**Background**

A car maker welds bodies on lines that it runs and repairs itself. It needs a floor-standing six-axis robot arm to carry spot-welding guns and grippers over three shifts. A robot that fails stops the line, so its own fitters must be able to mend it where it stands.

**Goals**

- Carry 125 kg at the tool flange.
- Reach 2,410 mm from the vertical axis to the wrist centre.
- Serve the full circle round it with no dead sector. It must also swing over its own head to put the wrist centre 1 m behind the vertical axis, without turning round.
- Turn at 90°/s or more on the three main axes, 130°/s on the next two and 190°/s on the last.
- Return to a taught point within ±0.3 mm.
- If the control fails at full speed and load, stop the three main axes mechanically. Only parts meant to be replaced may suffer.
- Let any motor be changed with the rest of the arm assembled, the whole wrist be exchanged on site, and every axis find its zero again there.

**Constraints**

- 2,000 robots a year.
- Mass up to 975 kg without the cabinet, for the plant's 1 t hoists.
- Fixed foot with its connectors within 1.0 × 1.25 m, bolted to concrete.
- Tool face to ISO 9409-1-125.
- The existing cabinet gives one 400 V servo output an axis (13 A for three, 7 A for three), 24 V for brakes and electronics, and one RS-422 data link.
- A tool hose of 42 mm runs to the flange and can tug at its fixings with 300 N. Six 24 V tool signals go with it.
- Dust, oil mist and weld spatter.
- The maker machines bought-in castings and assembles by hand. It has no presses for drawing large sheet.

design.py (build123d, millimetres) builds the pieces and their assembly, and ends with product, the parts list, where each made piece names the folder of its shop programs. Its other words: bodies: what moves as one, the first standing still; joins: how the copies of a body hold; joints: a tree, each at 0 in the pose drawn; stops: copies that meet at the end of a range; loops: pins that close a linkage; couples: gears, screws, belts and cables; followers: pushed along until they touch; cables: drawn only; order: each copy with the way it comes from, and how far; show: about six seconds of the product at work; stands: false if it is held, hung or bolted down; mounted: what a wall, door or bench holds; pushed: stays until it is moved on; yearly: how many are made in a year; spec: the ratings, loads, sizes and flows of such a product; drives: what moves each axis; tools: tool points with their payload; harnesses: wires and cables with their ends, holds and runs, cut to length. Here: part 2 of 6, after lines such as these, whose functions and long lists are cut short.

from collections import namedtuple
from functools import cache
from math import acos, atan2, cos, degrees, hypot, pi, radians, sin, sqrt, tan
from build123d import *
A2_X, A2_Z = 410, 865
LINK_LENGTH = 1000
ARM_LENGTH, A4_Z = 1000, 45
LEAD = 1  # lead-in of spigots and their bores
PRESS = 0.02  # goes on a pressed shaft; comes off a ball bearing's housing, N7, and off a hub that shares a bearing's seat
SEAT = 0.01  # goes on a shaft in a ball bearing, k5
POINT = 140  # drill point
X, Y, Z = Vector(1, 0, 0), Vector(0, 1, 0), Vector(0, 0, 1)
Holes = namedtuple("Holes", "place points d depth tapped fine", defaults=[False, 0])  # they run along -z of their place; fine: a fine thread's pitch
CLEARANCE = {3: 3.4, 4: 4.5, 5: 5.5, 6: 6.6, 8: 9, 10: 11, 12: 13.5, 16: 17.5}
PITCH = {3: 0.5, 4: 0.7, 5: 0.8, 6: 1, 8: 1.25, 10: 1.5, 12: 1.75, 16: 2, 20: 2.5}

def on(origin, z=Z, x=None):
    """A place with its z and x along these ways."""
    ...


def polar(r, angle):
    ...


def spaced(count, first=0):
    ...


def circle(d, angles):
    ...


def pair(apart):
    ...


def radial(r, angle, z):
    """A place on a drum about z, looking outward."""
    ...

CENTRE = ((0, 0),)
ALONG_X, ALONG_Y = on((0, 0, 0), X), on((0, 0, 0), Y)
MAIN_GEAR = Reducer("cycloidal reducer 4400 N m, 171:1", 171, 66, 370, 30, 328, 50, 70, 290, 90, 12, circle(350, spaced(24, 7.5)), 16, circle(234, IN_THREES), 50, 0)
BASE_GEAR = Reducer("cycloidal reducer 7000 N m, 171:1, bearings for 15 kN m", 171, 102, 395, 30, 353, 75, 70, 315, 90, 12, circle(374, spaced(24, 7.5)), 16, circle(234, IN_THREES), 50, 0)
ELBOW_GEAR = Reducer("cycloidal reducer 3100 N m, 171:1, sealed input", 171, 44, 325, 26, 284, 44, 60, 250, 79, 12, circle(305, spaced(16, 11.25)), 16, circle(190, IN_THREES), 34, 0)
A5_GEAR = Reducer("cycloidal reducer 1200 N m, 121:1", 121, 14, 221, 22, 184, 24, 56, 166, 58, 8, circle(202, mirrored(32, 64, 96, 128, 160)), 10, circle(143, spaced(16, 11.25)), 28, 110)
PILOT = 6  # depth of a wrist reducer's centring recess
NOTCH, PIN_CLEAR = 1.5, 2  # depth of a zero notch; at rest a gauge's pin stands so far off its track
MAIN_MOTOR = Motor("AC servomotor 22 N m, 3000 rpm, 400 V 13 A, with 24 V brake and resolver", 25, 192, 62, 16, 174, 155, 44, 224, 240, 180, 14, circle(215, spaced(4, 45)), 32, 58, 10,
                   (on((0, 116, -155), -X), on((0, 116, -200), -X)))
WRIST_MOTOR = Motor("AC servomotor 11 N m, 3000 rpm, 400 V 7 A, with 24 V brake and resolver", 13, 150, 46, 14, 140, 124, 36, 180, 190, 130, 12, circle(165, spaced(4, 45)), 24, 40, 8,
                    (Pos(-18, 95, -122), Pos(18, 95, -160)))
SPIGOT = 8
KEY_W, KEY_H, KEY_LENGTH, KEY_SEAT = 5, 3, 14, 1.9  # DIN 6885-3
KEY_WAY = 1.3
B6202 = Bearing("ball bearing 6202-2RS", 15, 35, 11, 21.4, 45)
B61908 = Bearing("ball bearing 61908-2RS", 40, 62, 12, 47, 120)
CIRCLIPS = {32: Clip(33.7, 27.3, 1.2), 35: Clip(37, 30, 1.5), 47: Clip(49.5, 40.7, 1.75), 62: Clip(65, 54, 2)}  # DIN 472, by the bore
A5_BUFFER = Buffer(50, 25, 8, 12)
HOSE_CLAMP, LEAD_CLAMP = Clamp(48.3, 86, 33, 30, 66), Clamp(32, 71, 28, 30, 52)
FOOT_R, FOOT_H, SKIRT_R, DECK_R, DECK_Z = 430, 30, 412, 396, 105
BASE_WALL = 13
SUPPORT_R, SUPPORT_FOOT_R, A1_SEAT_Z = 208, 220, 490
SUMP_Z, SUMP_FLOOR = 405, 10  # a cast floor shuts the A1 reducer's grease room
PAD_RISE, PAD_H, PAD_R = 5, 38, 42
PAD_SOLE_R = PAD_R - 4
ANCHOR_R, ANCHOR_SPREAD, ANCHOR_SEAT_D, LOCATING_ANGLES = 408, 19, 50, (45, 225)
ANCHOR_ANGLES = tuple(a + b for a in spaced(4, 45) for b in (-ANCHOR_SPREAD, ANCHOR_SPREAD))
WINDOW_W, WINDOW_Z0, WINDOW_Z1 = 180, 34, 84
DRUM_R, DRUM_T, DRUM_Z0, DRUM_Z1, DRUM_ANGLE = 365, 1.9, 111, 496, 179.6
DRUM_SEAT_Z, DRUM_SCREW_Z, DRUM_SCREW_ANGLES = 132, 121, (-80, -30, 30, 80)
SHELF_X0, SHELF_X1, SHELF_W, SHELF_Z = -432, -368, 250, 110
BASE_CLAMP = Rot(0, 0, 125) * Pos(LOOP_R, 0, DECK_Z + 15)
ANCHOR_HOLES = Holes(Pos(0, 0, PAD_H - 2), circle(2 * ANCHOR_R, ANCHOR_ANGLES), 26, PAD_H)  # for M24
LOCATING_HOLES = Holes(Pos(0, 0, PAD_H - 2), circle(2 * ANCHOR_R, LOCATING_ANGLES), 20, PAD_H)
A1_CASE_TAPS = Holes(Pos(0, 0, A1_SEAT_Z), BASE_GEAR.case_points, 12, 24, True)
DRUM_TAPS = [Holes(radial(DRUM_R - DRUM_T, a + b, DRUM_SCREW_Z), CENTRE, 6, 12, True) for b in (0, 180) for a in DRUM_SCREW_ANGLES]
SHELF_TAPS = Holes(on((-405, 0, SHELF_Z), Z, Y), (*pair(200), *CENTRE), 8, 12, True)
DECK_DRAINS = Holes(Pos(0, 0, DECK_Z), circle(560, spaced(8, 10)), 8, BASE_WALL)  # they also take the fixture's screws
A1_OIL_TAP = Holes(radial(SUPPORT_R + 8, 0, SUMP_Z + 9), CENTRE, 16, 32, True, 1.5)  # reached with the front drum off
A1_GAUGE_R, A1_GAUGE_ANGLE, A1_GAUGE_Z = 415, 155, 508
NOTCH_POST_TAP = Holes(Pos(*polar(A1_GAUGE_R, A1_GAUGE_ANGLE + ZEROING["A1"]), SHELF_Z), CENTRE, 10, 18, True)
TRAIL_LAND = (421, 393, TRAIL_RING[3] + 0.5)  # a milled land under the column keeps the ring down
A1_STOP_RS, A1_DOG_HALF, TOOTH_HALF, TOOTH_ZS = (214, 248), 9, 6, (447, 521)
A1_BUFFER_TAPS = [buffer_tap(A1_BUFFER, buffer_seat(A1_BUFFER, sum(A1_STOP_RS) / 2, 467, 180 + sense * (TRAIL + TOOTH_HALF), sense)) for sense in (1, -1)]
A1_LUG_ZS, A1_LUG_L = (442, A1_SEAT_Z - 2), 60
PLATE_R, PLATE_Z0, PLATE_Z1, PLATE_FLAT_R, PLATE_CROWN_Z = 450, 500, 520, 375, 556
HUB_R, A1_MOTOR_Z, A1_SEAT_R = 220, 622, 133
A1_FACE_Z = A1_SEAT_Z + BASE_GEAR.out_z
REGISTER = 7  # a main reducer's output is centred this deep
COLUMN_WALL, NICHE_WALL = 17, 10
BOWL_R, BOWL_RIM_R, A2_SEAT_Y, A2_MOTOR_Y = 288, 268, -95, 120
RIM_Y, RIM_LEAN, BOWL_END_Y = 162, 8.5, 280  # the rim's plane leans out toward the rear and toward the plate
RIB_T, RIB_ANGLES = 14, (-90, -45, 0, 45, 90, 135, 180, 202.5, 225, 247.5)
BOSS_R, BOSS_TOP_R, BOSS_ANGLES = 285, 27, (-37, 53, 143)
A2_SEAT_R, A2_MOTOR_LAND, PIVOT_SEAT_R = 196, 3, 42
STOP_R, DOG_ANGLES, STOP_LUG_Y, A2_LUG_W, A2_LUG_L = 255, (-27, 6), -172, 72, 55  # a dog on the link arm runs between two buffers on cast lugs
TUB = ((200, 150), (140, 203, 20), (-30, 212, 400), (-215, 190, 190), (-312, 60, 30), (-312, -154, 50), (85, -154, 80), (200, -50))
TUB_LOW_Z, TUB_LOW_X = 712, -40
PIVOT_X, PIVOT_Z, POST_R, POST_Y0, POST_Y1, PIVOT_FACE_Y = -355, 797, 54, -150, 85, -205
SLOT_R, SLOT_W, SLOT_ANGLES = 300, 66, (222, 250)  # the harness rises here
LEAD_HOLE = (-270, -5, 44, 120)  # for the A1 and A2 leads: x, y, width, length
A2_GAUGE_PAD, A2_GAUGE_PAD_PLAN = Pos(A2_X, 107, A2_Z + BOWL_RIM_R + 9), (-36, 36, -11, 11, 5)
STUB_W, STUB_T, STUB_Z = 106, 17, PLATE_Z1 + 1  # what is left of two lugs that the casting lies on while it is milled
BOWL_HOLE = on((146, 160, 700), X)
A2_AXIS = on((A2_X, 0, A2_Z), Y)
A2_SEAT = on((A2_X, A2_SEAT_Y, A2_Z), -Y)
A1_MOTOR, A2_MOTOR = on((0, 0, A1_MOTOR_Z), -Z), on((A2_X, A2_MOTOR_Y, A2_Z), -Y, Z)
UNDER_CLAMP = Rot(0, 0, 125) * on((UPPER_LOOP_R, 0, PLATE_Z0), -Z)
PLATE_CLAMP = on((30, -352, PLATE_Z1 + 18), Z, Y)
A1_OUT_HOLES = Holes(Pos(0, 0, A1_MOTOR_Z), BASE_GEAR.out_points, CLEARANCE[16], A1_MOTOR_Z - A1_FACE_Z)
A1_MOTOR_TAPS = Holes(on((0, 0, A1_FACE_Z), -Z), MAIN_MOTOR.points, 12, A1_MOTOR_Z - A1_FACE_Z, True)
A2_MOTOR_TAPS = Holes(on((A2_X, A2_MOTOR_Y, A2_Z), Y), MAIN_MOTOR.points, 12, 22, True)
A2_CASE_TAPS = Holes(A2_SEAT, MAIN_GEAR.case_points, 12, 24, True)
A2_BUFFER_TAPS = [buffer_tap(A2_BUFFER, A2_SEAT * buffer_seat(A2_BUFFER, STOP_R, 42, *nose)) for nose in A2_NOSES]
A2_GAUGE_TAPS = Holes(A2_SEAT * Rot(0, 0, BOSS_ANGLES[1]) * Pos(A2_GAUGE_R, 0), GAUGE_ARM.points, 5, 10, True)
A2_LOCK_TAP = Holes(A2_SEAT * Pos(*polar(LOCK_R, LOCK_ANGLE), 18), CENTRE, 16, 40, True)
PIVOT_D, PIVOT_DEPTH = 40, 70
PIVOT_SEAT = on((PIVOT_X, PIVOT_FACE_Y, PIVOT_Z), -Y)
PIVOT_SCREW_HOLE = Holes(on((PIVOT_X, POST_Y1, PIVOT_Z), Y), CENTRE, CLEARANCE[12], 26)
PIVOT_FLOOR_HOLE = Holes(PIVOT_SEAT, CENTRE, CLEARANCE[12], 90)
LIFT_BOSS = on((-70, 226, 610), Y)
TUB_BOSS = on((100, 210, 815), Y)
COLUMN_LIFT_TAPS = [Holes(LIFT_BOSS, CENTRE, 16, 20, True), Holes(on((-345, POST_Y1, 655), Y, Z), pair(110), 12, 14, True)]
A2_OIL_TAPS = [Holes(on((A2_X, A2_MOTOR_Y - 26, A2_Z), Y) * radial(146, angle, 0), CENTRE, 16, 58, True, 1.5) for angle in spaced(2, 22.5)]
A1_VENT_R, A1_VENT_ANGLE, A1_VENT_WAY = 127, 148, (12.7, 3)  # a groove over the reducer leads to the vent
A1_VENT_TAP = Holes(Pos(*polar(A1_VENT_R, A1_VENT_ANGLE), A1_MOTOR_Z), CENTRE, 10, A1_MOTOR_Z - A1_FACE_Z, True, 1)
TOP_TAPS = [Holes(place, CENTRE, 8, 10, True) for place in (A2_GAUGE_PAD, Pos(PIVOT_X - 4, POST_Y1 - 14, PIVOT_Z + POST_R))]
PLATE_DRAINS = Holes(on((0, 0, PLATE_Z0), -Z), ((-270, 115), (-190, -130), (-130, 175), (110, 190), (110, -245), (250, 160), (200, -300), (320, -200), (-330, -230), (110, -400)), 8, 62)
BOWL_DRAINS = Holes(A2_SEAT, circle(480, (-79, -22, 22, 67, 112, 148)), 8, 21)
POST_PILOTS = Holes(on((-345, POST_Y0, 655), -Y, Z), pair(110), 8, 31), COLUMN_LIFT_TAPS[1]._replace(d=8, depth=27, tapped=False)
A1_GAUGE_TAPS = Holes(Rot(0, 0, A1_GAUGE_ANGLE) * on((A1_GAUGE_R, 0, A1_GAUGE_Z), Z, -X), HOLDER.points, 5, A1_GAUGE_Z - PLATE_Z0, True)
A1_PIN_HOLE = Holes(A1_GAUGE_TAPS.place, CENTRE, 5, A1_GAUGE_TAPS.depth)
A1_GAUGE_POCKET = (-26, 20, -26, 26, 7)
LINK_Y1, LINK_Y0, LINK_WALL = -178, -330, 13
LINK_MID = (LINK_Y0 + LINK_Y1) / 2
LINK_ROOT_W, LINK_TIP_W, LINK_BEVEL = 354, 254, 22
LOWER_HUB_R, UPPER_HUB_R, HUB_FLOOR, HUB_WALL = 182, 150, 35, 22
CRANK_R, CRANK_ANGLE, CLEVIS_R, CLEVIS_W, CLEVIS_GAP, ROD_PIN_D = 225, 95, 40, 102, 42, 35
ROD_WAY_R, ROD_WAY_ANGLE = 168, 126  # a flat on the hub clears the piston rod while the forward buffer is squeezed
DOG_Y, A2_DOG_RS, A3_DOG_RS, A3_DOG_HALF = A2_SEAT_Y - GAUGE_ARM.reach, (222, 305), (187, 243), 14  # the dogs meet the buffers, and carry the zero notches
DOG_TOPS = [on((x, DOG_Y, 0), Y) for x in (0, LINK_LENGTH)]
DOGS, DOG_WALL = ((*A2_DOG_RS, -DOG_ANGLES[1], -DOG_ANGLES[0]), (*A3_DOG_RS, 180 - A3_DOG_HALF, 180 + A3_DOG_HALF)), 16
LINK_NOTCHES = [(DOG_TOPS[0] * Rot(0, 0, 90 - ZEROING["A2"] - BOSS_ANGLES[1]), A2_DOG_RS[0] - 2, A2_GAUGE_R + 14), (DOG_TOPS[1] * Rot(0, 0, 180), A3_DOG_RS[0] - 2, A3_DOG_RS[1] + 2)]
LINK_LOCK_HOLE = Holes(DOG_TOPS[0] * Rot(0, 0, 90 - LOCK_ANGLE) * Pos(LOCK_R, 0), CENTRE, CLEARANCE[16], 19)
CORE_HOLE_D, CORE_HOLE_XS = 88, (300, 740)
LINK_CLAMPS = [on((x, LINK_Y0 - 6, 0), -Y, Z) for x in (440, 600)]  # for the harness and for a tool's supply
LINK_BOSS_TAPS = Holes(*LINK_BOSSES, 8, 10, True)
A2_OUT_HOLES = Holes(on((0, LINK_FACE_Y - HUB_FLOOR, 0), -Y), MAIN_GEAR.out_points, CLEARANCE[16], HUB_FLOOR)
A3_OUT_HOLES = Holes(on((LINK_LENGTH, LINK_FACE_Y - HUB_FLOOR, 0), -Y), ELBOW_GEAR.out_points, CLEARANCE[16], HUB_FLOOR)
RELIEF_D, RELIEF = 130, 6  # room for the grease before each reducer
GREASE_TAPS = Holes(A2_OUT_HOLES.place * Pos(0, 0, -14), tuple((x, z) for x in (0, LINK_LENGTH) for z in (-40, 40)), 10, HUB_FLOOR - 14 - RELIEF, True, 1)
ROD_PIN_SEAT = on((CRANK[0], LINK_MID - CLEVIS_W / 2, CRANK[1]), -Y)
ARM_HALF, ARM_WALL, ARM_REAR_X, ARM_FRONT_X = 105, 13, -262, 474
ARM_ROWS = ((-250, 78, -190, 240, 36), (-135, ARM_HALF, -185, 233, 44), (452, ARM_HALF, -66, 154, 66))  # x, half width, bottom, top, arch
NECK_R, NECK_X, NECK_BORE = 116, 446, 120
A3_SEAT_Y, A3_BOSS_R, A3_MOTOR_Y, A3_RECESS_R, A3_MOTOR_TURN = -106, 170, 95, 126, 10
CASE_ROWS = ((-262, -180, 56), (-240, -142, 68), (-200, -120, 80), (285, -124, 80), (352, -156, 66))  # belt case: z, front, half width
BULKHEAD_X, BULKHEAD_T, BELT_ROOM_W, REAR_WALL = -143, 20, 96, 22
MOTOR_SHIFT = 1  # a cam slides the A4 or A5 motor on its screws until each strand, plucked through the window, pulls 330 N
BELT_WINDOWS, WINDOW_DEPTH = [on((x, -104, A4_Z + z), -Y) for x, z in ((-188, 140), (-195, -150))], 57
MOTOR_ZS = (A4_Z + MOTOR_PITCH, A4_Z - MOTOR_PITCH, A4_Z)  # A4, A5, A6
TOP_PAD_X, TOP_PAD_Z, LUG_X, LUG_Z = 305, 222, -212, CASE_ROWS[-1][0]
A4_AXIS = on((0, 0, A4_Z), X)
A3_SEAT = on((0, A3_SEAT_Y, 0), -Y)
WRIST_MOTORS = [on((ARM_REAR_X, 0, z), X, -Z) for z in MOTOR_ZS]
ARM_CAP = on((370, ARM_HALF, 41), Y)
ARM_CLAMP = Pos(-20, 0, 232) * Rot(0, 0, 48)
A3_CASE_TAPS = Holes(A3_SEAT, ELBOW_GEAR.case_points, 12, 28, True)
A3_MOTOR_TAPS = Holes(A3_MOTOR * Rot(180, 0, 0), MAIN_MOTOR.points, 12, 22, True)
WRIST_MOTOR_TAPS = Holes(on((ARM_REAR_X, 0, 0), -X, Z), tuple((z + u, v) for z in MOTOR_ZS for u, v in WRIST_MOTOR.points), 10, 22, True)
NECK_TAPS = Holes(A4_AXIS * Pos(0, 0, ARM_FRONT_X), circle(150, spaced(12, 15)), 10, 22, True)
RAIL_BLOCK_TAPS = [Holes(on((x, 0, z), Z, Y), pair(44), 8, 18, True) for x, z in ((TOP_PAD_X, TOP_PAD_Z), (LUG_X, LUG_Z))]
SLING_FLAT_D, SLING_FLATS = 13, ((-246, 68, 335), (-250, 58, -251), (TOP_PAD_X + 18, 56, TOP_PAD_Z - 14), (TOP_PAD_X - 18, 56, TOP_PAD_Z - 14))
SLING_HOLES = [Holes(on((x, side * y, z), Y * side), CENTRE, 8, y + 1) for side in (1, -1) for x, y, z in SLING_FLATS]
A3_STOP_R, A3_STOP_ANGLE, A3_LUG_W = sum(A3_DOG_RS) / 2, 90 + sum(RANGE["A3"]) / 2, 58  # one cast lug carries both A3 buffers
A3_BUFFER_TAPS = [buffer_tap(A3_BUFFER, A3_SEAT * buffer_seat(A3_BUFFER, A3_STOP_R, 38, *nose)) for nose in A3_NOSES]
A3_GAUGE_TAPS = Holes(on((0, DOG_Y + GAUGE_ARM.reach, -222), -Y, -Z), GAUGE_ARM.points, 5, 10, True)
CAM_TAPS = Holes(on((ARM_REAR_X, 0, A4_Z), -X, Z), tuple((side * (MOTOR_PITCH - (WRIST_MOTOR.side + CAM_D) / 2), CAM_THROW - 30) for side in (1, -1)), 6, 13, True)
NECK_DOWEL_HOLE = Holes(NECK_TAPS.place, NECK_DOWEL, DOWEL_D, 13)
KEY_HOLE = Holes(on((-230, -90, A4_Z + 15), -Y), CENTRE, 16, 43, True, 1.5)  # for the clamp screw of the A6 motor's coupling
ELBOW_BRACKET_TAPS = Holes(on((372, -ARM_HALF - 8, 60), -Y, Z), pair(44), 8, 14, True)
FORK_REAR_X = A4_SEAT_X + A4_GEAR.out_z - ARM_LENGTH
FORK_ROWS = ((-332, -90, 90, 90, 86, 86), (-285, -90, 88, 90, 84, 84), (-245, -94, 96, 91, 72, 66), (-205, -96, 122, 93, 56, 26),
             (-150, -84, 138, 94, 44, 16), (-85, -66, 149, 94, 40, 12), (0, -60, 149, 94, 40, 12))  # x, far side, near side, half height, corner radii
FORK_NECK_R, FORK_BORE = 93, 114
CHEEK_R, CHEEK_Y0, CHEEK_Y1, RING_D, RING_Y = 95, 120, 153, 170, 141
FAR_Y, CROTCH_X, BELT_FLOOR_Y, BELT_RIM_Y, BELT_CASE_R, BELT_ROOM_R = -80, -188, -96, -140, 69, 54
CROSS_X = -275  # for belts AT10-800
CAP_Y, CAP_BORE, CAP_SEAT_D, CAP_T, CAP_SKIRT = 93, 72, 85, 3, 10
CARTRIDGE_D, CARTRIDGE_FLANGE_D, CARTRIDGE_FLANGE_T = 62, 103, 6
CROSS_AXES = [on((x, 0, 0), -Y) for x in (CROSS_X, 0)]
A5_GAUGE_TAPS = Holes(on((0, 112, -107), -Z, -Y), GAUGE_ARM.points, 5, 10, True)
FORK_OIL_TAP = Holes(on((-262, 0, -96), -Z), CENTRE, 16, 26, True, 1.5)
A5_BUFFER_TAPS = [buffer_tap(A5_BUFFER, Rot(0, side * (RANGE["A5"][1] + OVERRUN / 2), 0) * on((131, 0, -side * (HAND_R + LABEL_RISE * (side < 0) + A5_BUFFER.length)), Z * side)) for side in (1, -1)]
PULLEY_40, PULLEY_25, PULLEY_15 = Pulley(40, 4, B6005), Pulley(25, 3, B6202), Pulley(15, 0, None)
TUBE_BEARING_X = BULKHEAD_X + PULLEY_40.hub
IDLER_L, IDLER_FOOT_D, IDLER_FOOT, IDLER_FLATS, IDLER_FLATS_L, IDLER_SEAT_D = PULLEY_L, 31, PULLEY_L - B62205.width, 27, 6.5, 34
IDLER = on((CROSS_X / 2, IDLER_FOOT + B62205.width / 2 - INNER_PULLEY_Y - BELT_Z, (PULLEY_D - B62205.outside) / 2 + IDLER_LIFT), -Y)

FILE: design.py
# ================================================================ sketches and common features
def outline(points):
    """A face through (x, y) or (x, y, corner radius)."""
    corners = []
    for before, here, after in zip((points[-1], *points), points, (*points[1:], points[0])):
        p = Vector(here[:2])
        if len(here) < 3 or not here[2]:
            corners.append([p])
            continue
        u, v = (Vector(before[:2]) - p).normalized(), (Vector(after[:2]) - p).normalized()
        half = acos(u.dot(v)) / 2
        corners.append([p + u * (here[2] / tan(half)), p + (u + v).normalized() * (here[2] / sin(half) - here[2]), p + v * (here[2] / tan(half))])
    edges = []
    for corner, following in zip(corners, (*corners[1:], corners[0])):
        if len(corner) == 3:
            edges.append(Edge.make_three_point_arc(*corner))
        if (corner[-1] - following[0]).length > 1e-6:
            edges.append(Edge.make_line(corner[-1], following[0]))
    face = Face(Wire(edges))
    return face if face.normal_at().Z > 0 else -face


def oblong(x0, x1, y0, y1, r=0):
    return outline([(x0, y0, r), (x1, y0, r), (x1, y1, r), (x0, y1, r)])


def disc(d, centre=(0, 0)):
    return Pos(centre) * Face(Wire.make_circle(d / 2))


def hexagon(across):
    return outline(circle(across / cos(radians(30)), spaced(6)))


def sector(r0, r1, a0, a1, corner, more=0):
    """A piece of a ring with rounded corners, grown all round by more."""
    inner, outer = ([polar(r, a) for a in (a0 - degrees(more / r), (a0 + a1) / 2, a1 + degrees(more / r))] for r in (r0 - more, r1 + more))
    face = Face(Wire([Edge.make_line(inner[0], outer[0]), Edge.make_three_point_arc(*outer), Edge.make_line(outer[2], inner[2]), Edge.make_three_point_arc(*inner[::-1])]))
    return face.fillet_2d(corner + more, face.vertices())


def beside(points, t, closed=False):
    """The line that runs t to the left of this one."""
    moved = []
    for k, p in enumerate(points):
        legs = [(points[i % len(points)], points[(i + 1) % len(points)]) for i in (k - 1, k) if closed or 0 <= i < len(points) - 1]
        a, b = [Z.cross(Vector(q[:2]) - Vector(o[:2])).normalized() for o, q in (legs[0], legs[-1])]
        shift = (a + b) * (t / (1 + a.dot(b)))
        moved.append((p[0] + shift.X, p[1] + shift.Y, *(max(r - t, 3) for r in p[2:])))
    return moved


def bend_radius(t):
    return round(1.5 * t)


def bent(line, t):
    """The section of a sheet that lies to the left of this line."""
    left = [(Vector(b) - Vector(a)).cross(Vector(c) - Vector(b)).Z > 0 for a, b, c in zip(line, line[1:], line[2:])]
    under = [0, *(bend_radius(t) + t * turn for turn in left), 0]
    over = [0, *(bend_radius(t) + t * (not turn) for turn in left), 0]
    return outline([(*p, r) for p, r in zip(line, under)] + [(*p, r) for p, r in zip(beside(line, t), over)][::-1])


def pad(sketch, z0, z1, place=Location(), mode=Mode.ADD):
    """Extrudes a sketch from z0 to z1 of a place."""
    return extrude(place * Pos(0, 0, z0) * sketch, z1 - z0, dir=Plane(place).z_dir, mode=mode)


def spin(profile, place=Location(), mode=Mode.ADD):
    """Revolves (r, z) or (r, z, corner radius) about z of a place."""
    return revolve(place * (Plane.XZ * outline(profile)), Axis(place.position, Plane(place).z_dir), mode=mode)


def boss(d, height, place, draft=5, edge=2):
    """A cast boss whose top lies on the place."""
    spin([(0, 0), (d / 2, 0, edge), (d / 2 + height * tan(radians(draft)), -height), (0, -height)], place)


def steps(*bores, lead=LEAD):
    """The profile of a stepped bore (diameter, depth) under z = 0, with a lead-in at each step."""
    profile, top = [(0, 0)], 0
    for d, depth in bores:
        profile += [(d / 2 + lead, -top), (d / 2, -top - lead), (d / 2, -depth)]
        top = depth
    return profile + [(0, -top)]


def tube(outside, bore, z0, z1, edge=0):
    """The profile of a plain ring, its edges broken."""
    a, b = bore / 2, outside / 2
    if not edge:
        return [(a, z0), (b, z0), (b, z1), (a, z1)]
    inside = [(a + edge, z1), (a, z1 - edge), (a, z0 + edge), (a + edge, z0)] if bore else [(0, z1), (0, z0)]
    return [(b - edge, z0), (b, z0 + edge), (b, z1 - edge), (b - edge, z1), *inside]


def bearing_seat(bearing):
    return bearing.outside - PRESS


def hub_bore(d):
    """About 0.12 % tighter than the shaft's ground seat."""
    return d - (PRESS if d > 20 else SEAT)


def pitch_of(holes):
    return holes.fine or PITCH[holes.d]


def tap_drill(holes):
    return round(holes.d - pitch_of(holes) + 0.01, 1)


def pilot_depth(holes):
    """How deep the full diameter of the drill goes."""
    return holes.depth + (2.5 * pitch_of(holes) if holes.tapped else 0)


def places(holes, lift=0):
    return [holes.place * Pos(x, y, lift) for x, y in holes.points]


def drill(*patterns, through=False):
    """Cuts holes; a blind one ends in the drill's point, and a thread has its pilot under it."""
    tools = []
    for h in patterns:
        r = (tap_drill(h) if h.tapped else h.d) / 2
        end = [(0, -h.depth)] if through else [(r, -h.depth)] * h.tapped + [(r, -pilot_depth(h)), (0, -pilot_depth(h) - r / tan(radians(POINT / 2)))]
        tool = Solid.revolve(Plane.XZ * outline([(0, 1), (h.d / 2, 1), (h.d / 2, -h.depth), *end]), 360, Axis.Z)
        tools += [p * tool for p in places(h)]
    add(tools, mode=Mode.SUBTRACT)


def passing(taps, thickness):
    """The clearance holes of a piece that is screwed down on these threads."""
    return Holes(taps.place * Pos(0, 0, thickness), taps.points, CLEARANCE[taps.d], thickness)


def clamp_taps(place, clamp=HOSE_CLAMP):
    return Holes(place, pair(clamp.apart), 6, 12, True)


def clamp_pad(place, height, clamp=HOSE_CLAMP, mode=Mode.ADD):
    a, b, flare = clamp.length / 2 + 3, clamp.width / 2 + 3, height * tan(radians(5))
    loft([place * oblong(-a, a, -b, b, 10), place * Pos(0, 0, -height) * oblong(-a - flare, a + flare, -b - flare, b + flare, 10 + flare)], mode=mode)


def keyway(bore, z0, z1, width=KEY_W, depth=KEY_WAY):
    pad(oblong(0, bore / 2 + depth, -width / 2, width / 2), z0, z1, mode=Mode.SUBTRACT)


def spanner_flats(across, z0, z1):
    for turn in spaced(2):
        pad(oblong(-across, across, across / 2, across), z0, z1, Rot(0, 0, turn), Mode.SUBTRACT)


def clip_groove(bearing, z, way=1):
    """The groove for the circlip that follows a bearing's face at z, as a part of its bore's profile."""
    r, clip = bearing_seat(bearing) / 2, CIRCLIPS[bearing.outside]
    return [(r, z), (clip.groove / 2, z), (clip.groove / 2, z + way * (clip.t + 0.1)), (r, z + way * (clip.t + 0.1))]


def zero_notch(place, x0, x1):
    """A vee along x of a place."""
    pad(outline([(0, -NOTCH), (NOTCH + 1, 1), (-NOTCH - 1, 1)]), x0, x1, place * ALONG_X, Mode.SUBTRACT)


def holder_outline(holder, more=0):
    (x, _), (_, y) = holder.points
    return oblong(x - 7 - more, 10 + more, -y - 7 - more, y + 7 + more, 5 + more)


def eased(rows, count):
    """Rows at even steps, on curves that pass through the given ones without overshooting."""
    rates = [[(v - u) / (b[0] - a[0]) for u, v in zip(a, b)] for a, b in zip(rows, rows[1:])]
    slopes = [rates[0], *([2 * p * q / (p + q) if p * q > 0 else 0 for p, q in zip(a, b)] for a, b in zip(rates, rates[1:])), rates[-1]]
    for i in range(count):
        x = rows[0][0] + (rows[-1][0] - rows[0][0]) * i / (count - 1)
        k = max(j for j in range(len(rows) - 1) if rows[j][0] <= x)
        h = rows[k + 1][0] - rows[k][0]
        t = (x - rows[k][0]) / h
        yield [(1 + 2 * t) * (1 - t) ** 2 * a + t * (1 - t) ** 2 * h * p + t * t * (3 - 2 * t) * b + t * t * (t - 1) * h * q for a, b, p, q in zip(rows[k], rows[k + 1], slopes[k], slopes[k + 1])]


SIDE = on((0, 0, 0), -Y)  # sketches in x and z; its z is -y
DRAFT = tan(radians(1.5))


# ================================================================ castings
def base_room():
    """The hollow of foot and central support, with the four windows, and the A1 reducer's grease room."""
    w = BASE_WALL
    with BuildPart() as room:
        spin([(SUPPORT_FOOT_R + 4, -1), (SKIRT_R - 32, -1), (SKIRT_R - 33, FOOT_H - 4, 4), (SKIRT_R - w - 1, FOOT_H + 4, 6), (DECK_R - w + 2, DECK_Z - w, 10), (SUPPORT_FOOT_R + 1, DECK_Z - w, 10)])
        for angle in (*ANCHOR_ANGLES, *LOCATING_ANGLES):
            pad(disc(2 * (PAD_R + w - 4), polar(ANCHOR_R, angle)), -1, DECK_Z, mode=Mode.SUBTRACT)
        for angle in ANCHOR_ANGLES:
            pad(oblong(0, ANCHOR_R, -6, 6), PAD_RISE + 10, DECK_Z, Rot(0, 0, angle), Mode.SUBTRACT)  # ribs
        for angle in spaced(4):
            pad(oblong(-WINDOW_W / 2, WINDOW_W / 2, WINDOW_Z0, WINDOW_Z1, 12), SKIRT_R - 60, FOOT_R, radial(0, angle, 0))
        throat, inside, ceiling = BASE_GEAR.body_d / 2 - 8, SUPPORT_R - w + 1, SUMP_Z - SUMP_FLOOR
        spin([(0, -1), (SUPPORT_FOOT_R - w + 3, -1), (inside + 1, ceiling, 12), (0, ceiling)])
        spin([(0, SUMP_Z), (inside, SUMP_Z, 6), (inside, A1_SEAT_Z - 58, 10), (throat, A1_SEAT_Z - 32, 6), (throat, A1_SEAT_Z + 10), (0, A1_SEAT_Z + 10)])
    return room.part


def base_outside(stock=0):
    with BuildPart() as base:
        seat = DRUM_R - DRUM_T
        spin([(0, PAD_RISE), (FOOT_R, PAD_RISE), (FOOT_R - 1, FOOT_H, 5), (SKIRT_R, FOOT_H, 6), (DECK_R, DECK_Z, 8), (seat + 3, DECK_Z), (seat + 2.5, DRUM_Z0), (seat, DRUM_Z0),
              (seat, DRUM_SEAT_Z, 3), (seat - 18, DRUM_SEAT_Z, 10), (seat - 51, DECK_Z, 10), (SUPPORT_FOOT_R, DECK_Z, 20), (SUPPORT_R, A1_SEAT_Z - 20),
              (SUPPORT_R - (20 + stock) * DRAFT, A1_SEAT_Z + stock), (0, A1_SEAT_Z + stock)])
        for place in (Rot(0, 0, angle) * on((ANCHOR_R, 0, 0), Z, Y) for angle in (*ANCHOR_ANGLES, *LOCATING_ANGLES)):
            spin([(0, PAD_H - 1), (PAD_R - 8, PAD_H - 1), (PAD_R - 4, DECK_Z + 1), (0, DECK_Z + 1)], place, Mode.SUBTRACT)  # bolt pocket
            spin([(0, -stock), (PAD_SOLE_R - stock / 5, -stock), (PAD_R - 3, PAD_RISE), (PAD_R, PAD_RISE), (PAD_R - 2, PAD_H, 3), (0, PAD_H)], place)
        loft([Pos(0, 0, z) * oblong(SHELF_X0 - f, SHELF_X1, -SHELF_W / 2 - f, SHELF_W / 2 + f, 10) for z, f in ((DECK_Z - BASE_WALL, 0.5), (SHELF_Z + stock, 0))])
        clamp_pad(BASE_CLAMP, 20)
        boss(32 - 2 * stock * DRAFT, SHELF_Z + stock - PAD_RISE, NOTCH_POST_TAP.place * Pos(0, 0, stock), 1.5, 0)
        boss(32, 16, A1_OIL_TAP.place)
        for tap in A1_BUFFER_TAPS:
            lug = [(tap.place * Pos(x, 0, z)).position for x, z in ((-42, 0), (21, 0), (12, -A1_LUG_L / 2), (-60, -A1_LUG_L), (-76, -A1_LUG_L))]
            pad(outline([(p.X, p.Y, 3) for p in lug]), *A1_LUG_ZS)
    return base.part


A1_SEAT_BORE, A2_SEAT_BORE = (BASE_GEAR.body_d, 44), (MAIN_GEAR.body_d, MAIN_GEAR.back + 2)


def make_base():
    with BuildPart() as base:
        add(base_outside())
        add(base_room(), mode=Mode.SUBTRACT)
        spin(steps(A1_SEAT_BORE), Pos(0, 0, A1_SEAT_Z), Mode.SUBTRACT)
        drill(Holes(Pos(0, 0, PAD_H), ANCHOR_HOLES.points + LOCATING_HOLES.points, ANCHOR_SEAT_D, 2), through=True)
        drill(ANCHOR_HOLES, LOCATING_HOLES, DECK_DRAINS, A1_OIL_TAP, through=True)
        drill(A1_CASE_TAPS, SHELF_TAPS, clamp_taps(BASE_CLAMP), NOTCH_POST_TAP, *DRUM_TAPS, *A1_BUFFER_TAPS)
    return base.part


def bowl_section(y, inset=0):
    """The bowl across A2: round above, running down into the plate below."""
    r = BOWL_R - inset - (BOWL_R - BOWL_RIM_R) * ((y - A2_SEAT_Y + 60) / (RIM_Y - A2_SEAT_Y + 60)) ** 2
    chin, floor = -46, PLATE_Z0 + 4 - A2_Z
    start = polar(r, chin)
    toe = (start[0] + (floor - start[1]) * tan(radians(-chin)), floor)
    edges = [Edge.make_three_point_arc(start, (0, r), (-r, 0)), *Wire.make_polygon([(-r, 0), (-r, floor), toe, start], close=False).edges()]
    return on((A2_X, y, A2_Z), -Y) * Face(Wire(edges))


def plate_profile():
    return [(0, PLATE_Z0), (PLATE_R, PLATE_Z0), (PLATE_R - 1, PLATE_Z1, 6), (PLATE_FLAT_R, PLATE_Z1, 100), (HUB_R - 6, PLATE_CROWN_Z, 14), (HUB_R - 16, A1_MOTOR_Z - 8, 20),
            (A1_SEAT_R + 4, A1_MOTOR_Z - 8)]


def screw_niche(more=0):
    """The room for the A1 screws in the back of the bowl."""
    r = A1_SEAT_R + 7 + more
    return [(0, PLATE_Z0), (r, PLATE_Z0), (r, A1_MOTOR_Z + 80), (r - 21, A2_Z - 60), (0, A2_Z - 60)]


@cache
def bowl_hollow():
    """The pockets between the bowl's wall, its ribs and the A2 motor's hub."""
    w, lean = COLUMN_WALL, tan(radians(RIM_LEAN))
    with BuildPart() as hollow:
        loft([bowl_section(y, w) for y in (A2_SEAT_Y + 20, 100, BOWL_END_Y + 1)])
        spin([(0, A2_SEAT_Y), (215, A2_SEAT_Y), (215, A2_SEAT_Y + 19), (198, A2_SEAT_Y + 26, 10), (192, -15, 60), (134, A2_MOTOR_Y - 34, 30), (127, A2_MOTOR_Y - 6, 4), (0, A2_MOTOR_Y - 6)], A2_AXIS, Mode.SUBTRACT)
        spin(screw_niche(NICHE_WALL), mode=Mode.SUBTRACT)
        for angle in RIB_ANGLES:
            c, s = polar(1, angle)
            reach = BOWL_RIM_R - w if -90 < angle <= 180 else min((BOWL_RIM_R - w) / max(-c, 0.01), (A2_Z - PLATE_Z1) / -s)
            tip = RIM_Y - lean * reach * (c + s) - 6
            root, top = RIB_T / 2 + 2, RIB_T / 2 - 1
            rib = Pos(A2_X, 0, A2_Z) * Rot(0, -angle, 0)
            loft([rib * on((r, 0, 0), X) * outline([(A2_SEAT_Y, -root), (y, -top, 4), (y, top, 4), (A2_SEAT_Y, root)])
                  for r in (110, reach + 30) for y in [A2_MOTOR_Y - 14 + (tip - A2_MOTOR_Y + 14) * (r - 130) / (reach - 130)]], mode=Mode.SUBTRACT)
    return hollow.part


def bowl(stock):
    """The shoulder: an open, ribbed bowl with the A2 motor's hub in it."""
    lean = tan(radians(RIM_LEAN))
    with BuildPart() as shoulder:
        loft([bowl_section(y) for y in (A2_SEAT_Y + 3, 100, BOWL_END_Y)])
        split(bisect_by=Plane((A2_X, RIM_Y, A2_Z), z_dir=(lean, 1, lean)), keep=Keep.BOTTOM)
        for angle in BOSS_ANGLES:
            spin([(0, stock), (BOSS_TOP_R, stock), (BOSS_TOP_R, -40, 30), (15, -135, 12), (0, -140)], A2_SEAT * Pos(*polar(BOSS_R, angle)))
        pad(oblong(*A2_GAUGE_PAD_PLAN), -19, 2.5 * stock, A2_GAUGE_PAD)
        add(bowl_hollow(), mode=Mode.SUBTRACT)
        for tap in A2_BUFFER_TAPS:
            half = A2_LUG_W / 2
            lug = [(tap.place * Pos(x, 0, z)).position for x, z in ((-half, 0), (half, 0), (-2, -A2_LUG_L), (-half - 30, -A2_LUG_L))]
            pad(outline([(p.X, p.Z, 4) for p in lug]), -A2_SEAT_Y - COLUMN_WALL, -STOP_LUG_Y, SIDE)
        spin([(0, stock), (A2_SEAT_R, stock), (A2_SEAT_R + 2, -6), (0, -6)], A2_SEAT)
        pad(motor_flange(MAIN_MOTOR, A2_MOTOR_LAND), -stock, 20, A2_MOTOR)
        for tap in A2_OIL_TAPS:
            boss(32, 30, tap.place)
        boss(40, 30, A2_LOCK_TAP.place)
    return shoulder.part


@cache
def tub():
    """The wall round the A1 motor, with the post for the counterbalance."""
    w = COLUMN_WALL
    top, foot = A2_Z + 20, PLATE_Z1 - 4
    with BuildPart() as wall:
        loft([Pos(0, 0, z) * outline(beside(TUB, t, True)) for z, t in ((foot, -4), (top, 2))])
        pad(outline([(150, A2_Z + 8), (TUB_LOW_X, TUB_LOW_Z, 50), (-215, TUB_LOW_Z + 8, 90), (-305, PIVOT_Z + 10), (-330, PIVOT_Z + 10), (-330, top + 5), (150, top + 5)]), -260, 0, SIDE, Mode.SUBTRACT)
        pad(outline([(210, top - 5), (0, PIVOT_Z - 10, 200), (-330, PIVOT_Z + 12), (-330, top + 5), (210, top + 5)]), -1, 260, SIDE, Mode.SUBTRACT)
        head = PIVOT_Z + POST_R
        post = [(-292, foot), (PIVOT_X + POST_R, head, POST_R - 8), (PIVOT_X - POST_R - 8, head, POST_R - 8), (-368, foot)]
        pad(outline(post), -POST_Y1, -POST_Y0, SIDE)
        pad(outline([(-316, foot + 22, 8), (-316, head - w, 20), (-430, head - w), (-430, foot + 22)]), -POST_Y1 + PIVOT_SCREW_HOLE.depth, -POST_Y0 - 30, SIDE, Mode.SUBTRACT)
        loft([Pos(0, 0, z) * outline(beside(TUB, t, True)) for z, t in ((foot, w + 1), (top + 1, w - 2))], mode=Mode.SUBTRACT)
        pad(oblong(150, 260, -200, 260), foot, top + 1, mode=Mode.SUBTRACT)
        brace = on((TUB_LOW_X, 200, TUB_LOW_Z - 14), Vector(1, 0, -1), Y)
        loft([brace * Pos(0, 0, s) * outline([(0, -9), (h, -6, 4), (h, 6, 4), (0, 9)]) for s, h in ((6, 18), (245, 62))])
        pad(oblong(-24, 24, -26, 70, 22), -26, 0, LIFT_BOSS)
        pad(oblong(-9, 9, LIFT_BOSS.position.Z + 3 - TUB_LOW_Z, 0, 4), -26, -8, LIFT_BOSS)
        boss(24, 10, TUB_BOSS)
    return wall.part


def plate_hollow(stock):
    """The room under the plate, less the A1 dog, the trailing ring's land and the pad of the harness's clamp."""
    under, case, ceiling = A1_FACE_Z - REGISTER, BASE_GEAR.flange_d / 2, PLATE_CROWN_Z - COLUMN_WALL
    with BuildPart() as hollow:
        spin([(0, PLATE_Z0 - 1), (PLATE_FLAT_R, PLATE_Z0 - 1), (case + 12, ceiling - 1), (case - 8, ceiling + 1, 6), (case - 13, under, 6), (0, under)])
        pad(sector(*A1_STOP_RS, -A1_DOG_HALF, A1_DOG_HALF, 4), PLATE_Z0, under, Pos(2, 0), Mode.SUBTRACT)
        spin(tube(*TRAIL_LAND, under), Pos(0, 0, -stock), Mode.SUBTRACT)
        clamp_pad(UNDER_CLAMP, 34, mode=Mode.SUBTRACT)
    return hollow.part


def stub_section(h):
    """A lug on the plate's rim, h above the plate's underside."""
    return oblong(h * DRAFT - STUB_W / 2, STUB_W / 2 - h * DRAFT, PLATE_R - STUB_T + h * DRAFT, PLATE_R - 0.75 * h * DRAFT)


def column_casting(stock=0):
    with BuildPart() as column:
        add(bowl(stock))
        spin(screw_niche(), mode=Mode.SUBTRACT)
        spin([*plate_profile(), (A1_SEAT_R, A1_MOTOR_Z - 2), (A1_SEAT_R, A1_MOTOR_Z + stock), (0, A1_MOTOR_Z + stock)])
        add(tub())
        for turn in spaced(2):
            loft([Rot(0, 0, turn) * Pos(0, 0, PLATE_Z0 + h) * stub_section(h) for h in (0, STUB_Z - PLATE_Z0 + 20 * stock)])
        spin([(0, stock), (PIVOT_SEAT_R, stock), (PIVOT_SEAT_R, 0), (PIVOT_SEAT_R + 5, -58), (0, -58)], PIVOT_SEAT)
        add(plate_hollow(stock), mode=Mode.SUBTRACT)
        clamp_pad(PLATE_CLAMP, 22)
        pad(disc(MAIN_MOTOR.spigot_d - 8), A1_FACE_Z - REGISTER, A1_MOTOR_Z + 10, mode=Mode.SUBTRACT)
        throat, mouth = MAIN_GEAR.body_d / 2 - 5, MAIN_MOTOR.spigot_d / 2 - 4
        spin([(0, A2_SEAT_Y - 10), (throat, A2_SEAT_Y - 10), (throat, -36), (172, -24, 8), (112, A2_MOTOR_Y - 36, 10), (mouth, A2_MOTOR_Y - 36), (mouth, A2_MOTOR_Y + 10), (0, A2_MOTOR_Y + 10)], A2_AXIS, Mode.SUBTRACT)
        with BuildSketch(Plane.XY.offset(PLATE_Z0)):
            SlotArc(Edge.make_circle(SLOT_R, start_angle=SLOT_ANGLES[0], end_angle=SLOT_ANGLES[1]), SLOT_W)
            with Locations(LEAD_HOLE[:2]):
                SlotOverall(LEAD_HOLE[3], LEAD_HOLE[2], rotation=90)
        extrude(amount=PLATE_CROWN_Z - PLATE_Z0 + 4, mode=Mode.SUBTRACT)
        pad(oblong(-20, 20, -30, 30, 19), -24, 22, BOWL_HOLE, Mode.SUBTRACT)
    return column.part


A2_MOTOR_BORE = (MAIN_MOTOR.spigot_d, 37)
VENT_WAY = Rot(0, 0, A1_VENT_ANGLE) * on((0, 0, A1_FACE_Z + A1_VENT_WAY[1]), -Z)


def make_column():
    with BuildPart() as column:
        add(column_casting())
        spin(steps((BASE_GEAR.out_d, REGISTER)), on((0, 0, A1_FACE_Z - REGISTER), -Z), Mode.SUBTRACT)
        spin(steps((MAIN_MOTOR.spigot_d, A1_OUT_HOLES.depth)), A1_OUT_HOLES.place, Mode.SUBTRACT)
        spin(steps(A2_SEAT_BORE), A2_SEAT, Mode.SUBTRACT)
        spin(steps(A2_MOTOR_BORE), A2_MOTOR_TAPS.place, Mode.SUBTRACT)
        spin(steps((PIVOT_D, PIVOT_DEPTH)), PIVOT_SEAT, Mode.SUBTRACT)
        r = A1_VENT_WAY[0] / 2
        pad(oblong(0, A1_VENT_R + r, -r, r, r), 0, A1_VENT_WAY[1], VENT_WAY, Mode.SUBTRACT)
        pad(oblong(*A1_GAUGE_POCKET), 0, PLATE_Z1 + 1 - A1_GAUGE_Z, A1_GAUGE_TAPS.place, Mode.SUBTRACT)
        drill(A1_OUT_HOLES, A1_MOTOR_TAPS, A1_VENT_TAP, PIVOT_SCREW_HOLE, PIVOT_FLOOR_HOLE, A2_LOCK_TAP, *A2_OIL_TAPS, A1_GAUGE_TAPS, A1_PIN_HOLE, PLATE_DRAINS, BOWL_DRAINS, *POST_PILOTS, through=True)
        drill(A2_CASE_TAPS, A2_MOTOR_TAPS, A2_GAUGE_TAPS, *A2_BUFFER_TAPS, clamp_taps(UNDER_CLAMP), clamp_taps(PLATE_CLAMP), *COLUMN_LIFT_TAPS, *TOP_TAPS)
    return column.part


def link_section(x, inset=0):
    """The link arm's box, its corners bevelled."""
    z = (LINK_ROOT_W + (LINK_TIP_W - LINK_ROOT_W) * x / LINK_LENGTH) / 2 - inset
    y, bevel = (LINK_Y1 - LINK_Y0) / 2 - inset, LINK_BEVEL - inset / 2
    side = z - y * DRAFT
    half = [(y, side - bevel, 10), (y - bevel, side, 10), (0, z), (bevel - y, side, 10), (-y, side - bevel, 10)]
    return on((x, LINK_MID, 0), X) * outline(half + [(-p[0], -p[1], *p[2:]) for p in half])


def link_room():
    with BuildPart() as room:
        loft([link_section(x, LINK_WALL) for x in (110, LINK_LENGTH - 115)])
        for x, r in ((0, LOWER_HUB_R), (LINK_LENGTH, UPPER_HUB_R)):
            pad(disc(2 * r - 6, (x, 0)), LINK_Y0, LINK_Y1, ALONG_Y, Mode.SUBTRACT)
        for top, dog in zip(DOG_TOPS, DOGS):
            pad(sector(*dog, DOG_WALL + 8, -DOG_WALL), LINK_MID - DOG_Y, -LINK_WALL, top)
        pad(disc(44), -28, 0, LINK_LOCK_HOLE.place, Mode.SUBTRACT)  # solid metal round the lock bolt's hole
    return room.part


def dog_plan(dog, flare=0):
    return sector(*dog, 6, flare)


def dog_nose(flare=0):
    """It carries the zero notch of A2 out to the gauge."""
    return oblong(A2_DOG_RS[1] - 25, LINK_NOTCHES[0][2] - 2 + flare, -14 - flare, 14 + flare, 10)


def link_outside(stock=0):
    half = (LINK_Y1 - LINK_Y0) / 2 + 2
    with BuildPart() as link:
        loft([link_section(x) for x in (0, LINK_LENGTH)])
        for x, r in ((0, LOWER_HUB_R), (LINK_LENGTH, UPPER_HUB_R)):
            spin([(0, -half), (r - 2, -half, 8), (r, 0), (r - 2, half, 8), (0, half)], on((x, LINK_MID, 0), Y))
        crank = on((0, LINK_MID, 0), -Y) * Rot(0, 0, CRANK_ANGLE)
        for side in (1, -1):
            loft([crank * Pos(0, 0, z) * outline([(135, t - 80), (CRANK_R + CLEVIS_R - t, t - 28, 36 - t), (CRANK_R + CLEVIS_R - t, 28 - t, 36 - t), (135, 80 - t)]) for z, t in ((0, 0), (side * CLEVIS_W / 2, 1.5))])
        height, nose = DOG_Y - LINK_Y1 + 12, LINK_NOTCHES[0][0]
        levels = [(-height, 2), (stock, -2 * stock / height)]
        for top, dog in zip(DOG_TOPS, DOGS):
            loft([top * Pos(0, 0, z) * dog_plan(dog, flare) for z, flare in levels])
        loft([nose * Pos(0, 0, z) * dog_nose(flare) for z, flare in levels])
        for place in places(LINK_BOSS_TAPS):
            boss(34, 8, place, 15)
        for place in LINK_CLAMPS:
            clamp_pad(place, 8)
        for holes, r in ((A2_OUT_HOLES, LOWER_HUB_R), (A3_OUT_HOLES, UPPER_HUB_R)):  # cups for the screw heads
            spin([(0, -14), (r - 88, -14, 10), (r - 78, 3, 3), (r - HUB_WALL - 6, 3, 5), (r - HUB_WALL - 2, 120), (0, 120)], holes.place, Mode.SUBTRACT)
            spin([(0, RELIEF), (RELIEF_D / 2 - 4, RELIEF, 4), (RELIEF_D / 2, -REGISTER - 3), (0, -REGISTER - 3)], holes.place * Pos(0, 0, -HUB_FLOOR), Mode.SUBTRACT)
    return link.part


def clevis_gap():
    with BuildPart() as gap:
        crank = on((0, LINK_MID, 0), -Y) * Rot(0, 0, CRANK_ANGLE)
        pad(outline([(150, 85), (150, 0), (162, -40), (158, -85), (300, -85), (300, 85)]), -CLEVIS_GAP / 2, CLEVIS_GAP / 2, crank)
        pad(disc(2 * LOWER_HUB_R + 2), -CLEVIS_GAP, CLEVIS_GAP, crank, Mode.SUBTRACT)
        pad(oblong(ROD_WAY_R, CRANK_R, -80, 80), -CLEVIS_GAP / 2, CLEVIS_GAP / 2, crank * Rot(0, 0, ROD_WAY_ANGLE - CRANK_ANGLE))
    return gap.part


def head_seat(holes):
    """Inner and outer diameter of the ring that is faced under a circle of M16 heads."""
    d = 2 * hypot(*holes.points[0])
    return d - 48, d + 32


def make_link_arm():
    with BuildPart() as link:
        add(link_outside())
        add([link_room(), clevis_gap()], mode=Mode.SUBTRACT)
        for x, gear, holes in ((0, MAIN_GEAR, A2_OUT_HOLES), (LINK_LENGTH, ELBOW_GEAR, A3_OUT_HOLES)):
            spin(steps((gear.out_d, REGISTER + 2)), on((x, LINK_Y1 + 2, 0), Y), Mode.SUBTRACT)
            spin(tube(*head_seat(holes)[::-1], 0, 4), holes.place, Mode.SUBTRACT)
        for x in CORE_HOLE_XS:
            spin(steps((CORE_HOLE_D, LINK_WALL + 1)), on((x, LINK_Y0, 0), -Y), Mode.SUBTRACT)
        for notch in LINK_NOTCHES:
            zero_notch(*notch)
        drill(A2_OUT_HOLES, A3_OUT_HOLES, GREASE_TAPS, Holes(ROD_PIN_SEAT, CENTRE, ROD_PIN_D, CLEVIS_W), through=True)
        drill(LINK_BOSS_TAPS, LINK_LOCK_HOLE, *map(clamp_taps, LINK_CLAMPS))
    return link.part

def arm_section(x, inset=0):
    """Flat sides between an arched back and an arched belly."""
    a, b = ARM_ROWS[:2] if x < ARM_ROWS[1][0] else ARM_ROWS[1:]
    _, half, bottom, top, arch = (u + (v - u) * (x - a[0]) / (b[0] - a[0]) for u, v in zip(a, b))
    half, bottom, top, arch = half - inset, bottom + inset, top - inset, arch - inset * 0.6
    face = Face(Wire([Edge.make_line((half, bottom + arch), (half, top - arch)), Edge.make_three_point_arc((half, top - arch), (0, top), (-half, top - arch)),
                      Edge.make_line((-half, top - arch), (-half, bottom + arch)), Edge.make_three_point_arc((-half, bottom + arch), (0, bottom), (half, bottom + arch))]))
    return on((x, 0, 0), X) * face.fillet_2d(16, face.vertices())


def arm_outside(stock=0):
    with BuildPart() as arm:
        loft([arm_section(row[0]) for row in ARM_ROWS], ruled=True)
        rear = ARM_REAR_X - stock
        loft([Pos(0, 0, z) * outline([(rear, -half), (front - 4, -half, 34), (front, 0, 200), (front - 4, half, 34), (rear, half)]) for z, front, half in CASE_ROWS], ruled=True)
        spin([(0, NECK_X - 16), (ARM_HALF - 5, NECK_X - 16), (NECK_R, NECK_X, 10), (NECK_R, ARM_FRONT_X + stock), (0, ARM_FRONT_X + stock)], A4_AXIS)
        loft([Pos(TOP_PAD_X, 0, z) * oblong(-a, a, -b, b, a - 2) for z, a, b in ((TOP_PAD_Z - 90, 42, 72), (TOP_PAD_Z, 35, 64))])
        spin([(0, stock), (A3_BOSS_R - stock * DRAFT, stock), (A3_BOSS_R + 2, -56), (0, -56)], A3_SEAT)
        half = A3_LUG_W / 2
        lug = [(tap.place * Pos(x * side, 0, 0)).position for tap, side in zip(A3_BUFFER_TAPS, (1, -1)) for x in (-half, half)]
        pad(outline([(p.X, p.Z, 4) for p in lug]), ARM_HALF - 5, -STOP_LUG_Y, SIDE)
        loft([A3_GAUGE_TAPS.place * Pos(0, 0, z) * outline([(-66, -44), (-20 + f, -18 - f, 8), (-20 + f, 18 + f, 8), (-66, 44)]) for z in (stock, -42) for f in [-z / 20]])
        for place in BELT_WINDOWS:
            boss(102, 30, place, 3)
        boss(30, 16, KEY_HOLE.place)
        clamp_pad(ELBOW_BRACKET_TAPS.place, 18, LEAD_CLAMP)
        clamp_pad(ARM_CLAMP, 24, LEAD_CLAMP)
        boss(106, 14, ARM_CAP * Pos(0, 0, 1), 20, 0)
        spin([(0, stock), (A3_RECESS_R, stock), (A3_RECESS_R, 4), (A3_RECESS_R + 5, 12), (0, 12)], A3_MOTOR_TAPS.place, Mode.SUBTRACT)
        for holes in SLING_HOLES:
            spin([(0, 0), (SLING_FLAT_D / 2, 0), (SLING_FLAT_D / 2 + 2, 12), (0, 12)], holes.place, Mode.SUBTRACT)
    return arm.part


def arm_room():
    """The arm's hollow and the belt room, with the cored bores that lead out of them"""
    with BuildPart() as room:
        loft([arm_section(x, ARM_WALL) for x in (BULKHEAD_X + BULKHEAD_T, NECK_X - 8)])
        spin([(0, 1), (A3_BOSS_R + 2, 1), (A3_BOSS_R - 4, -52, 8), (0, -52)], A3_SEAT, Mode.SUBTRACT)
        spin([(0, 12), (A3_RECESS_R + 18, 12), (A3_RECESS_R, -32, 8), (0, -32)], A3_MOTOR_TAPS.place, Mode.SUBTRACT)
        pad(oblong(A3_BOSS_R - 50, A3_STOP_R + 50, -45, 45, 40), -27, 1, A3_SEAT * Rot(0, 0, A3_STOP_ANGLE), Mode.SUBTRACT)  # ties the stop's boss to the reducer's
        pad(disc(ELBOW_GEAR.body_d - 8), -ELBOW_GEAR.back - 2, 8, A3_SEAT)
        pad(disc(236), -60, 0, A3_SEAT)
        pad(disc(MAIN_MOTOR.spigot_d - 8), -40, 14, A3_MOTOR_TAPS.place)
        pad(disc(NECK_BORE - 8), NECK_X - 20, ARM_FRONT_X + 8, A4_AXIS)
        pad(disc(CORE_HOLE_D - 8), -24, 6, ARM_CAP)
        rear = ARM_REAR_X + REAR_WALL
        pad(outline([(rear, -244, 10), (-190, -244, 20), (BULKHEAD_X, -195, 20), (BULKHEAD_X, 275, 20), (-168, 318, 20), (rear, 318, 10)]), -BELT_ROOM_W / 2, BELT_ROOM_W / 2, SIDE)
        for place in WRIST_MOTORS:
            pad(disc(WRIST_MOTOR.spigot_d - 8), -8, REAR_WALL + 1, place)
        for place in BELT_WINDOWS:
            pad(disc(CORE_HOLE_D - 8), -WINDOW_DEPTH, 6, place)
    return room.part


A3_SEAT_BORE = (ELBOW_GEAR.body_d, ELBOW_GEAR.back + 1)
MOTOR_BORE_DEPTH, WINDOW_BORE = SPIGOT + 2, (CORE_HOLE_D, 12)
WRIST_MOTOR_BORES = tuple(WRIST_MOTOR.spigot_d + 2 * shift for shift in (MOTOR_SHIFT, MOTOR_SHIFT, 0))
BULKHEAD_BORES = ((bearing_seat(B61908), PULLEY_40.hub + B61908.width), (B61908.outside - 7, BULKHEAD_T + 1))


def make_arm():
    with BuildPart() as arm:
        add(arm_outside())
        add(arm_room(), mode=Mode.SUBTRACT)
        spin(steps(A3_SEAT_BORE), A3_SEAT, Mode.SUBTRACT)
        spin(steps((MAIN_MOTOR.spigot_d, MOTOR_BORE_DEPTH)), A3_MOTOR_TAPS.place, Mode.SUBTRACT)
        spin(steps((NECK_BORE, PILOT + 2)), NECK_TAPS.place, Mode.SUBTRACT)
        spin(steps((CORE_HOLE_D, 22)), ARM_CAP * Pos(0, 0, 1), Mode.SUBTRACT)
        for z, d in zip(MOTOR_ZS, WRIST_MOTOR_BORES):
            spin(steps((d, MOTOR_BORE_DEPTH)), on((ARM_REAR_X, 0, z), -X), Mode.SUBTRACT)
        spin(steps(*BULKHEAD_BORES, lead=0), on((BULKHEAD_X, 0, A4_Z), -X), Mode.SUBTRACT)
        spin(clip_groove(B61908, TUBE_BEARING_X, -1), A4_AXIS, Mode.SUBTRACT)
        for place in BELT_WINDOWS:
            spin(steps(WINDOW_BORE), place, Mode.SUBTRACT)
        for holes in (*SLING_HOLES, KEY_HOLE):
            drill(holes, through=True)
        drill(A3_CASE_TAPS, A3_MOTOR_TAPS, WRIST_MOTOR_TAPS, NECK_TAPS, NECK_DOWEL_HOLE, CAM_TAPS, A3_GAUGE_TAPS, *A3_BUFFER_TAPS, ELBOW_BRACKET_TAPS, clamp_taps(ARM_CLAMP, LEAD_CLAMP), *RAIL_BLOCK_TAPS)
    return arm.part


def fork_section(x, far, near, half, far_r, near_r):
    top = [(near, half - near * DRAFT, near_r), (0, half), (far, half + far * DRAFT, far_r)]
    return on((x, 0, 0), X) * outline(top + [(p[0], -p[1], *p[2:]) for p in top[::-1]])


def belt_outline(r):
    return oblong(CROSS_X - r, r, -r, r, r)


def fork_outside(stock=0):
    with BuildPart() as fork:
        loft([fork_section(*row) for row in eased(FORK_ROWS, 14)])
        spin([(0, FORK_REAR_X - stock), (FORK_NECK_R, FORK_REAR_X - stock), (FORK_NECK_R, -322, 6), (FORK_NECK_R - 12, -308), (0, -308)], ALONG_X)
        spin([(0, CHEEK_Y0 - 8), (CHEEK_R + 1, CHEEK_Y0 - 8), (CHEEK_R, CHEEK_Y1, 7), (0, CHEEK_Y1)], ALONG_Y)
        loft([on((0, y, 0), -Y) * belt_outline(BELT_CASE_R - (BELT_FLOOR_Y - y) * DRAFT) for y in (-60, BELT_RIM_Y - stock)])
        boss(90, 30, on((CROSS_X, CAP_Y, 0), Y), 10)
        seat = -A5_GAUGE_TAPS.place.position.Z
        loft([on((0, y, 0), Y) * oblong(-half, half, CHEEK_R - 12, seat + more) for y, half, more in ((CHEEK_Y0, 19, stock), (CHEEK_Y1 - 3, 18, stock / 2))])
        boss(30, 14, FORK_OIL_TAP.place)
    return fork.part


def fork_gap(stock=0):
    """The room in which the swing housing turns."""
    near = CHEEK_Y0 + 2
    with BuildPart() as gap:
        pad(outline([(130, FAR_Y), (130, near), (-118, near, 40), (CROTCH_X, 52, 40), (CROTCH_X, FAR_Y, 36)]), -120, 120)
        pad(disc(A5_GEAR.out_d + 4), CHEEK_Y0 - stock, near + 1, ALONG_Y, Mode.SUBTRACT)
        for tap in A5_BUFFER_TAPS:
            pad(disc(A5_BUFFER.d + 2), -40, 0, tap.place, Mode.SUBTRACT)
    return gap.part


def belt_room(stock=0):
    with BuildPart() as room:
        loft([on((0, y, 0), -Y) * belt_outline(r) for y, r in ((BELT_FLOOR_Y + 2, BELT_ROOM_R - 1), (BELT_RIM_Y - 6, BELT_ROOM_R + 1))])
        for place, d in (*((axis * Pos(0, 0, -BELT_FLOOR_Y), CARTRIDGE_FLANGE_D) for axis in CROSS_AXES), (IDLER, IDLER_SEAT_D)):
            spin([(0, stock), (d / 2 - stock / 16, stock), (d / 2 + 0.7, -11), (0, -11)], place, Mode.SUBTRACT)
    return room.part


def fork_room():
    """The bevel gears' room"""
    with BuildPart() as room:
        pad(disc(FORK_BORE), FORK_REAR_X - 8, -300, ALONG_X)
        pad(oblong(-58, 58, -72, 72, 36), -312, CROTCH_X - 18, ALONG_X)
    return room.part


CAP_BORES = ((CAP_BORE, 12), (B6202.outside, CAP_Y - 56))
RING_BORES = ((RING_D, CHEEK_Y1 - RING_Y), (A5_GEAR.pilot_d, CHEEK_Y1 - CHEEK_Y0 + 1))
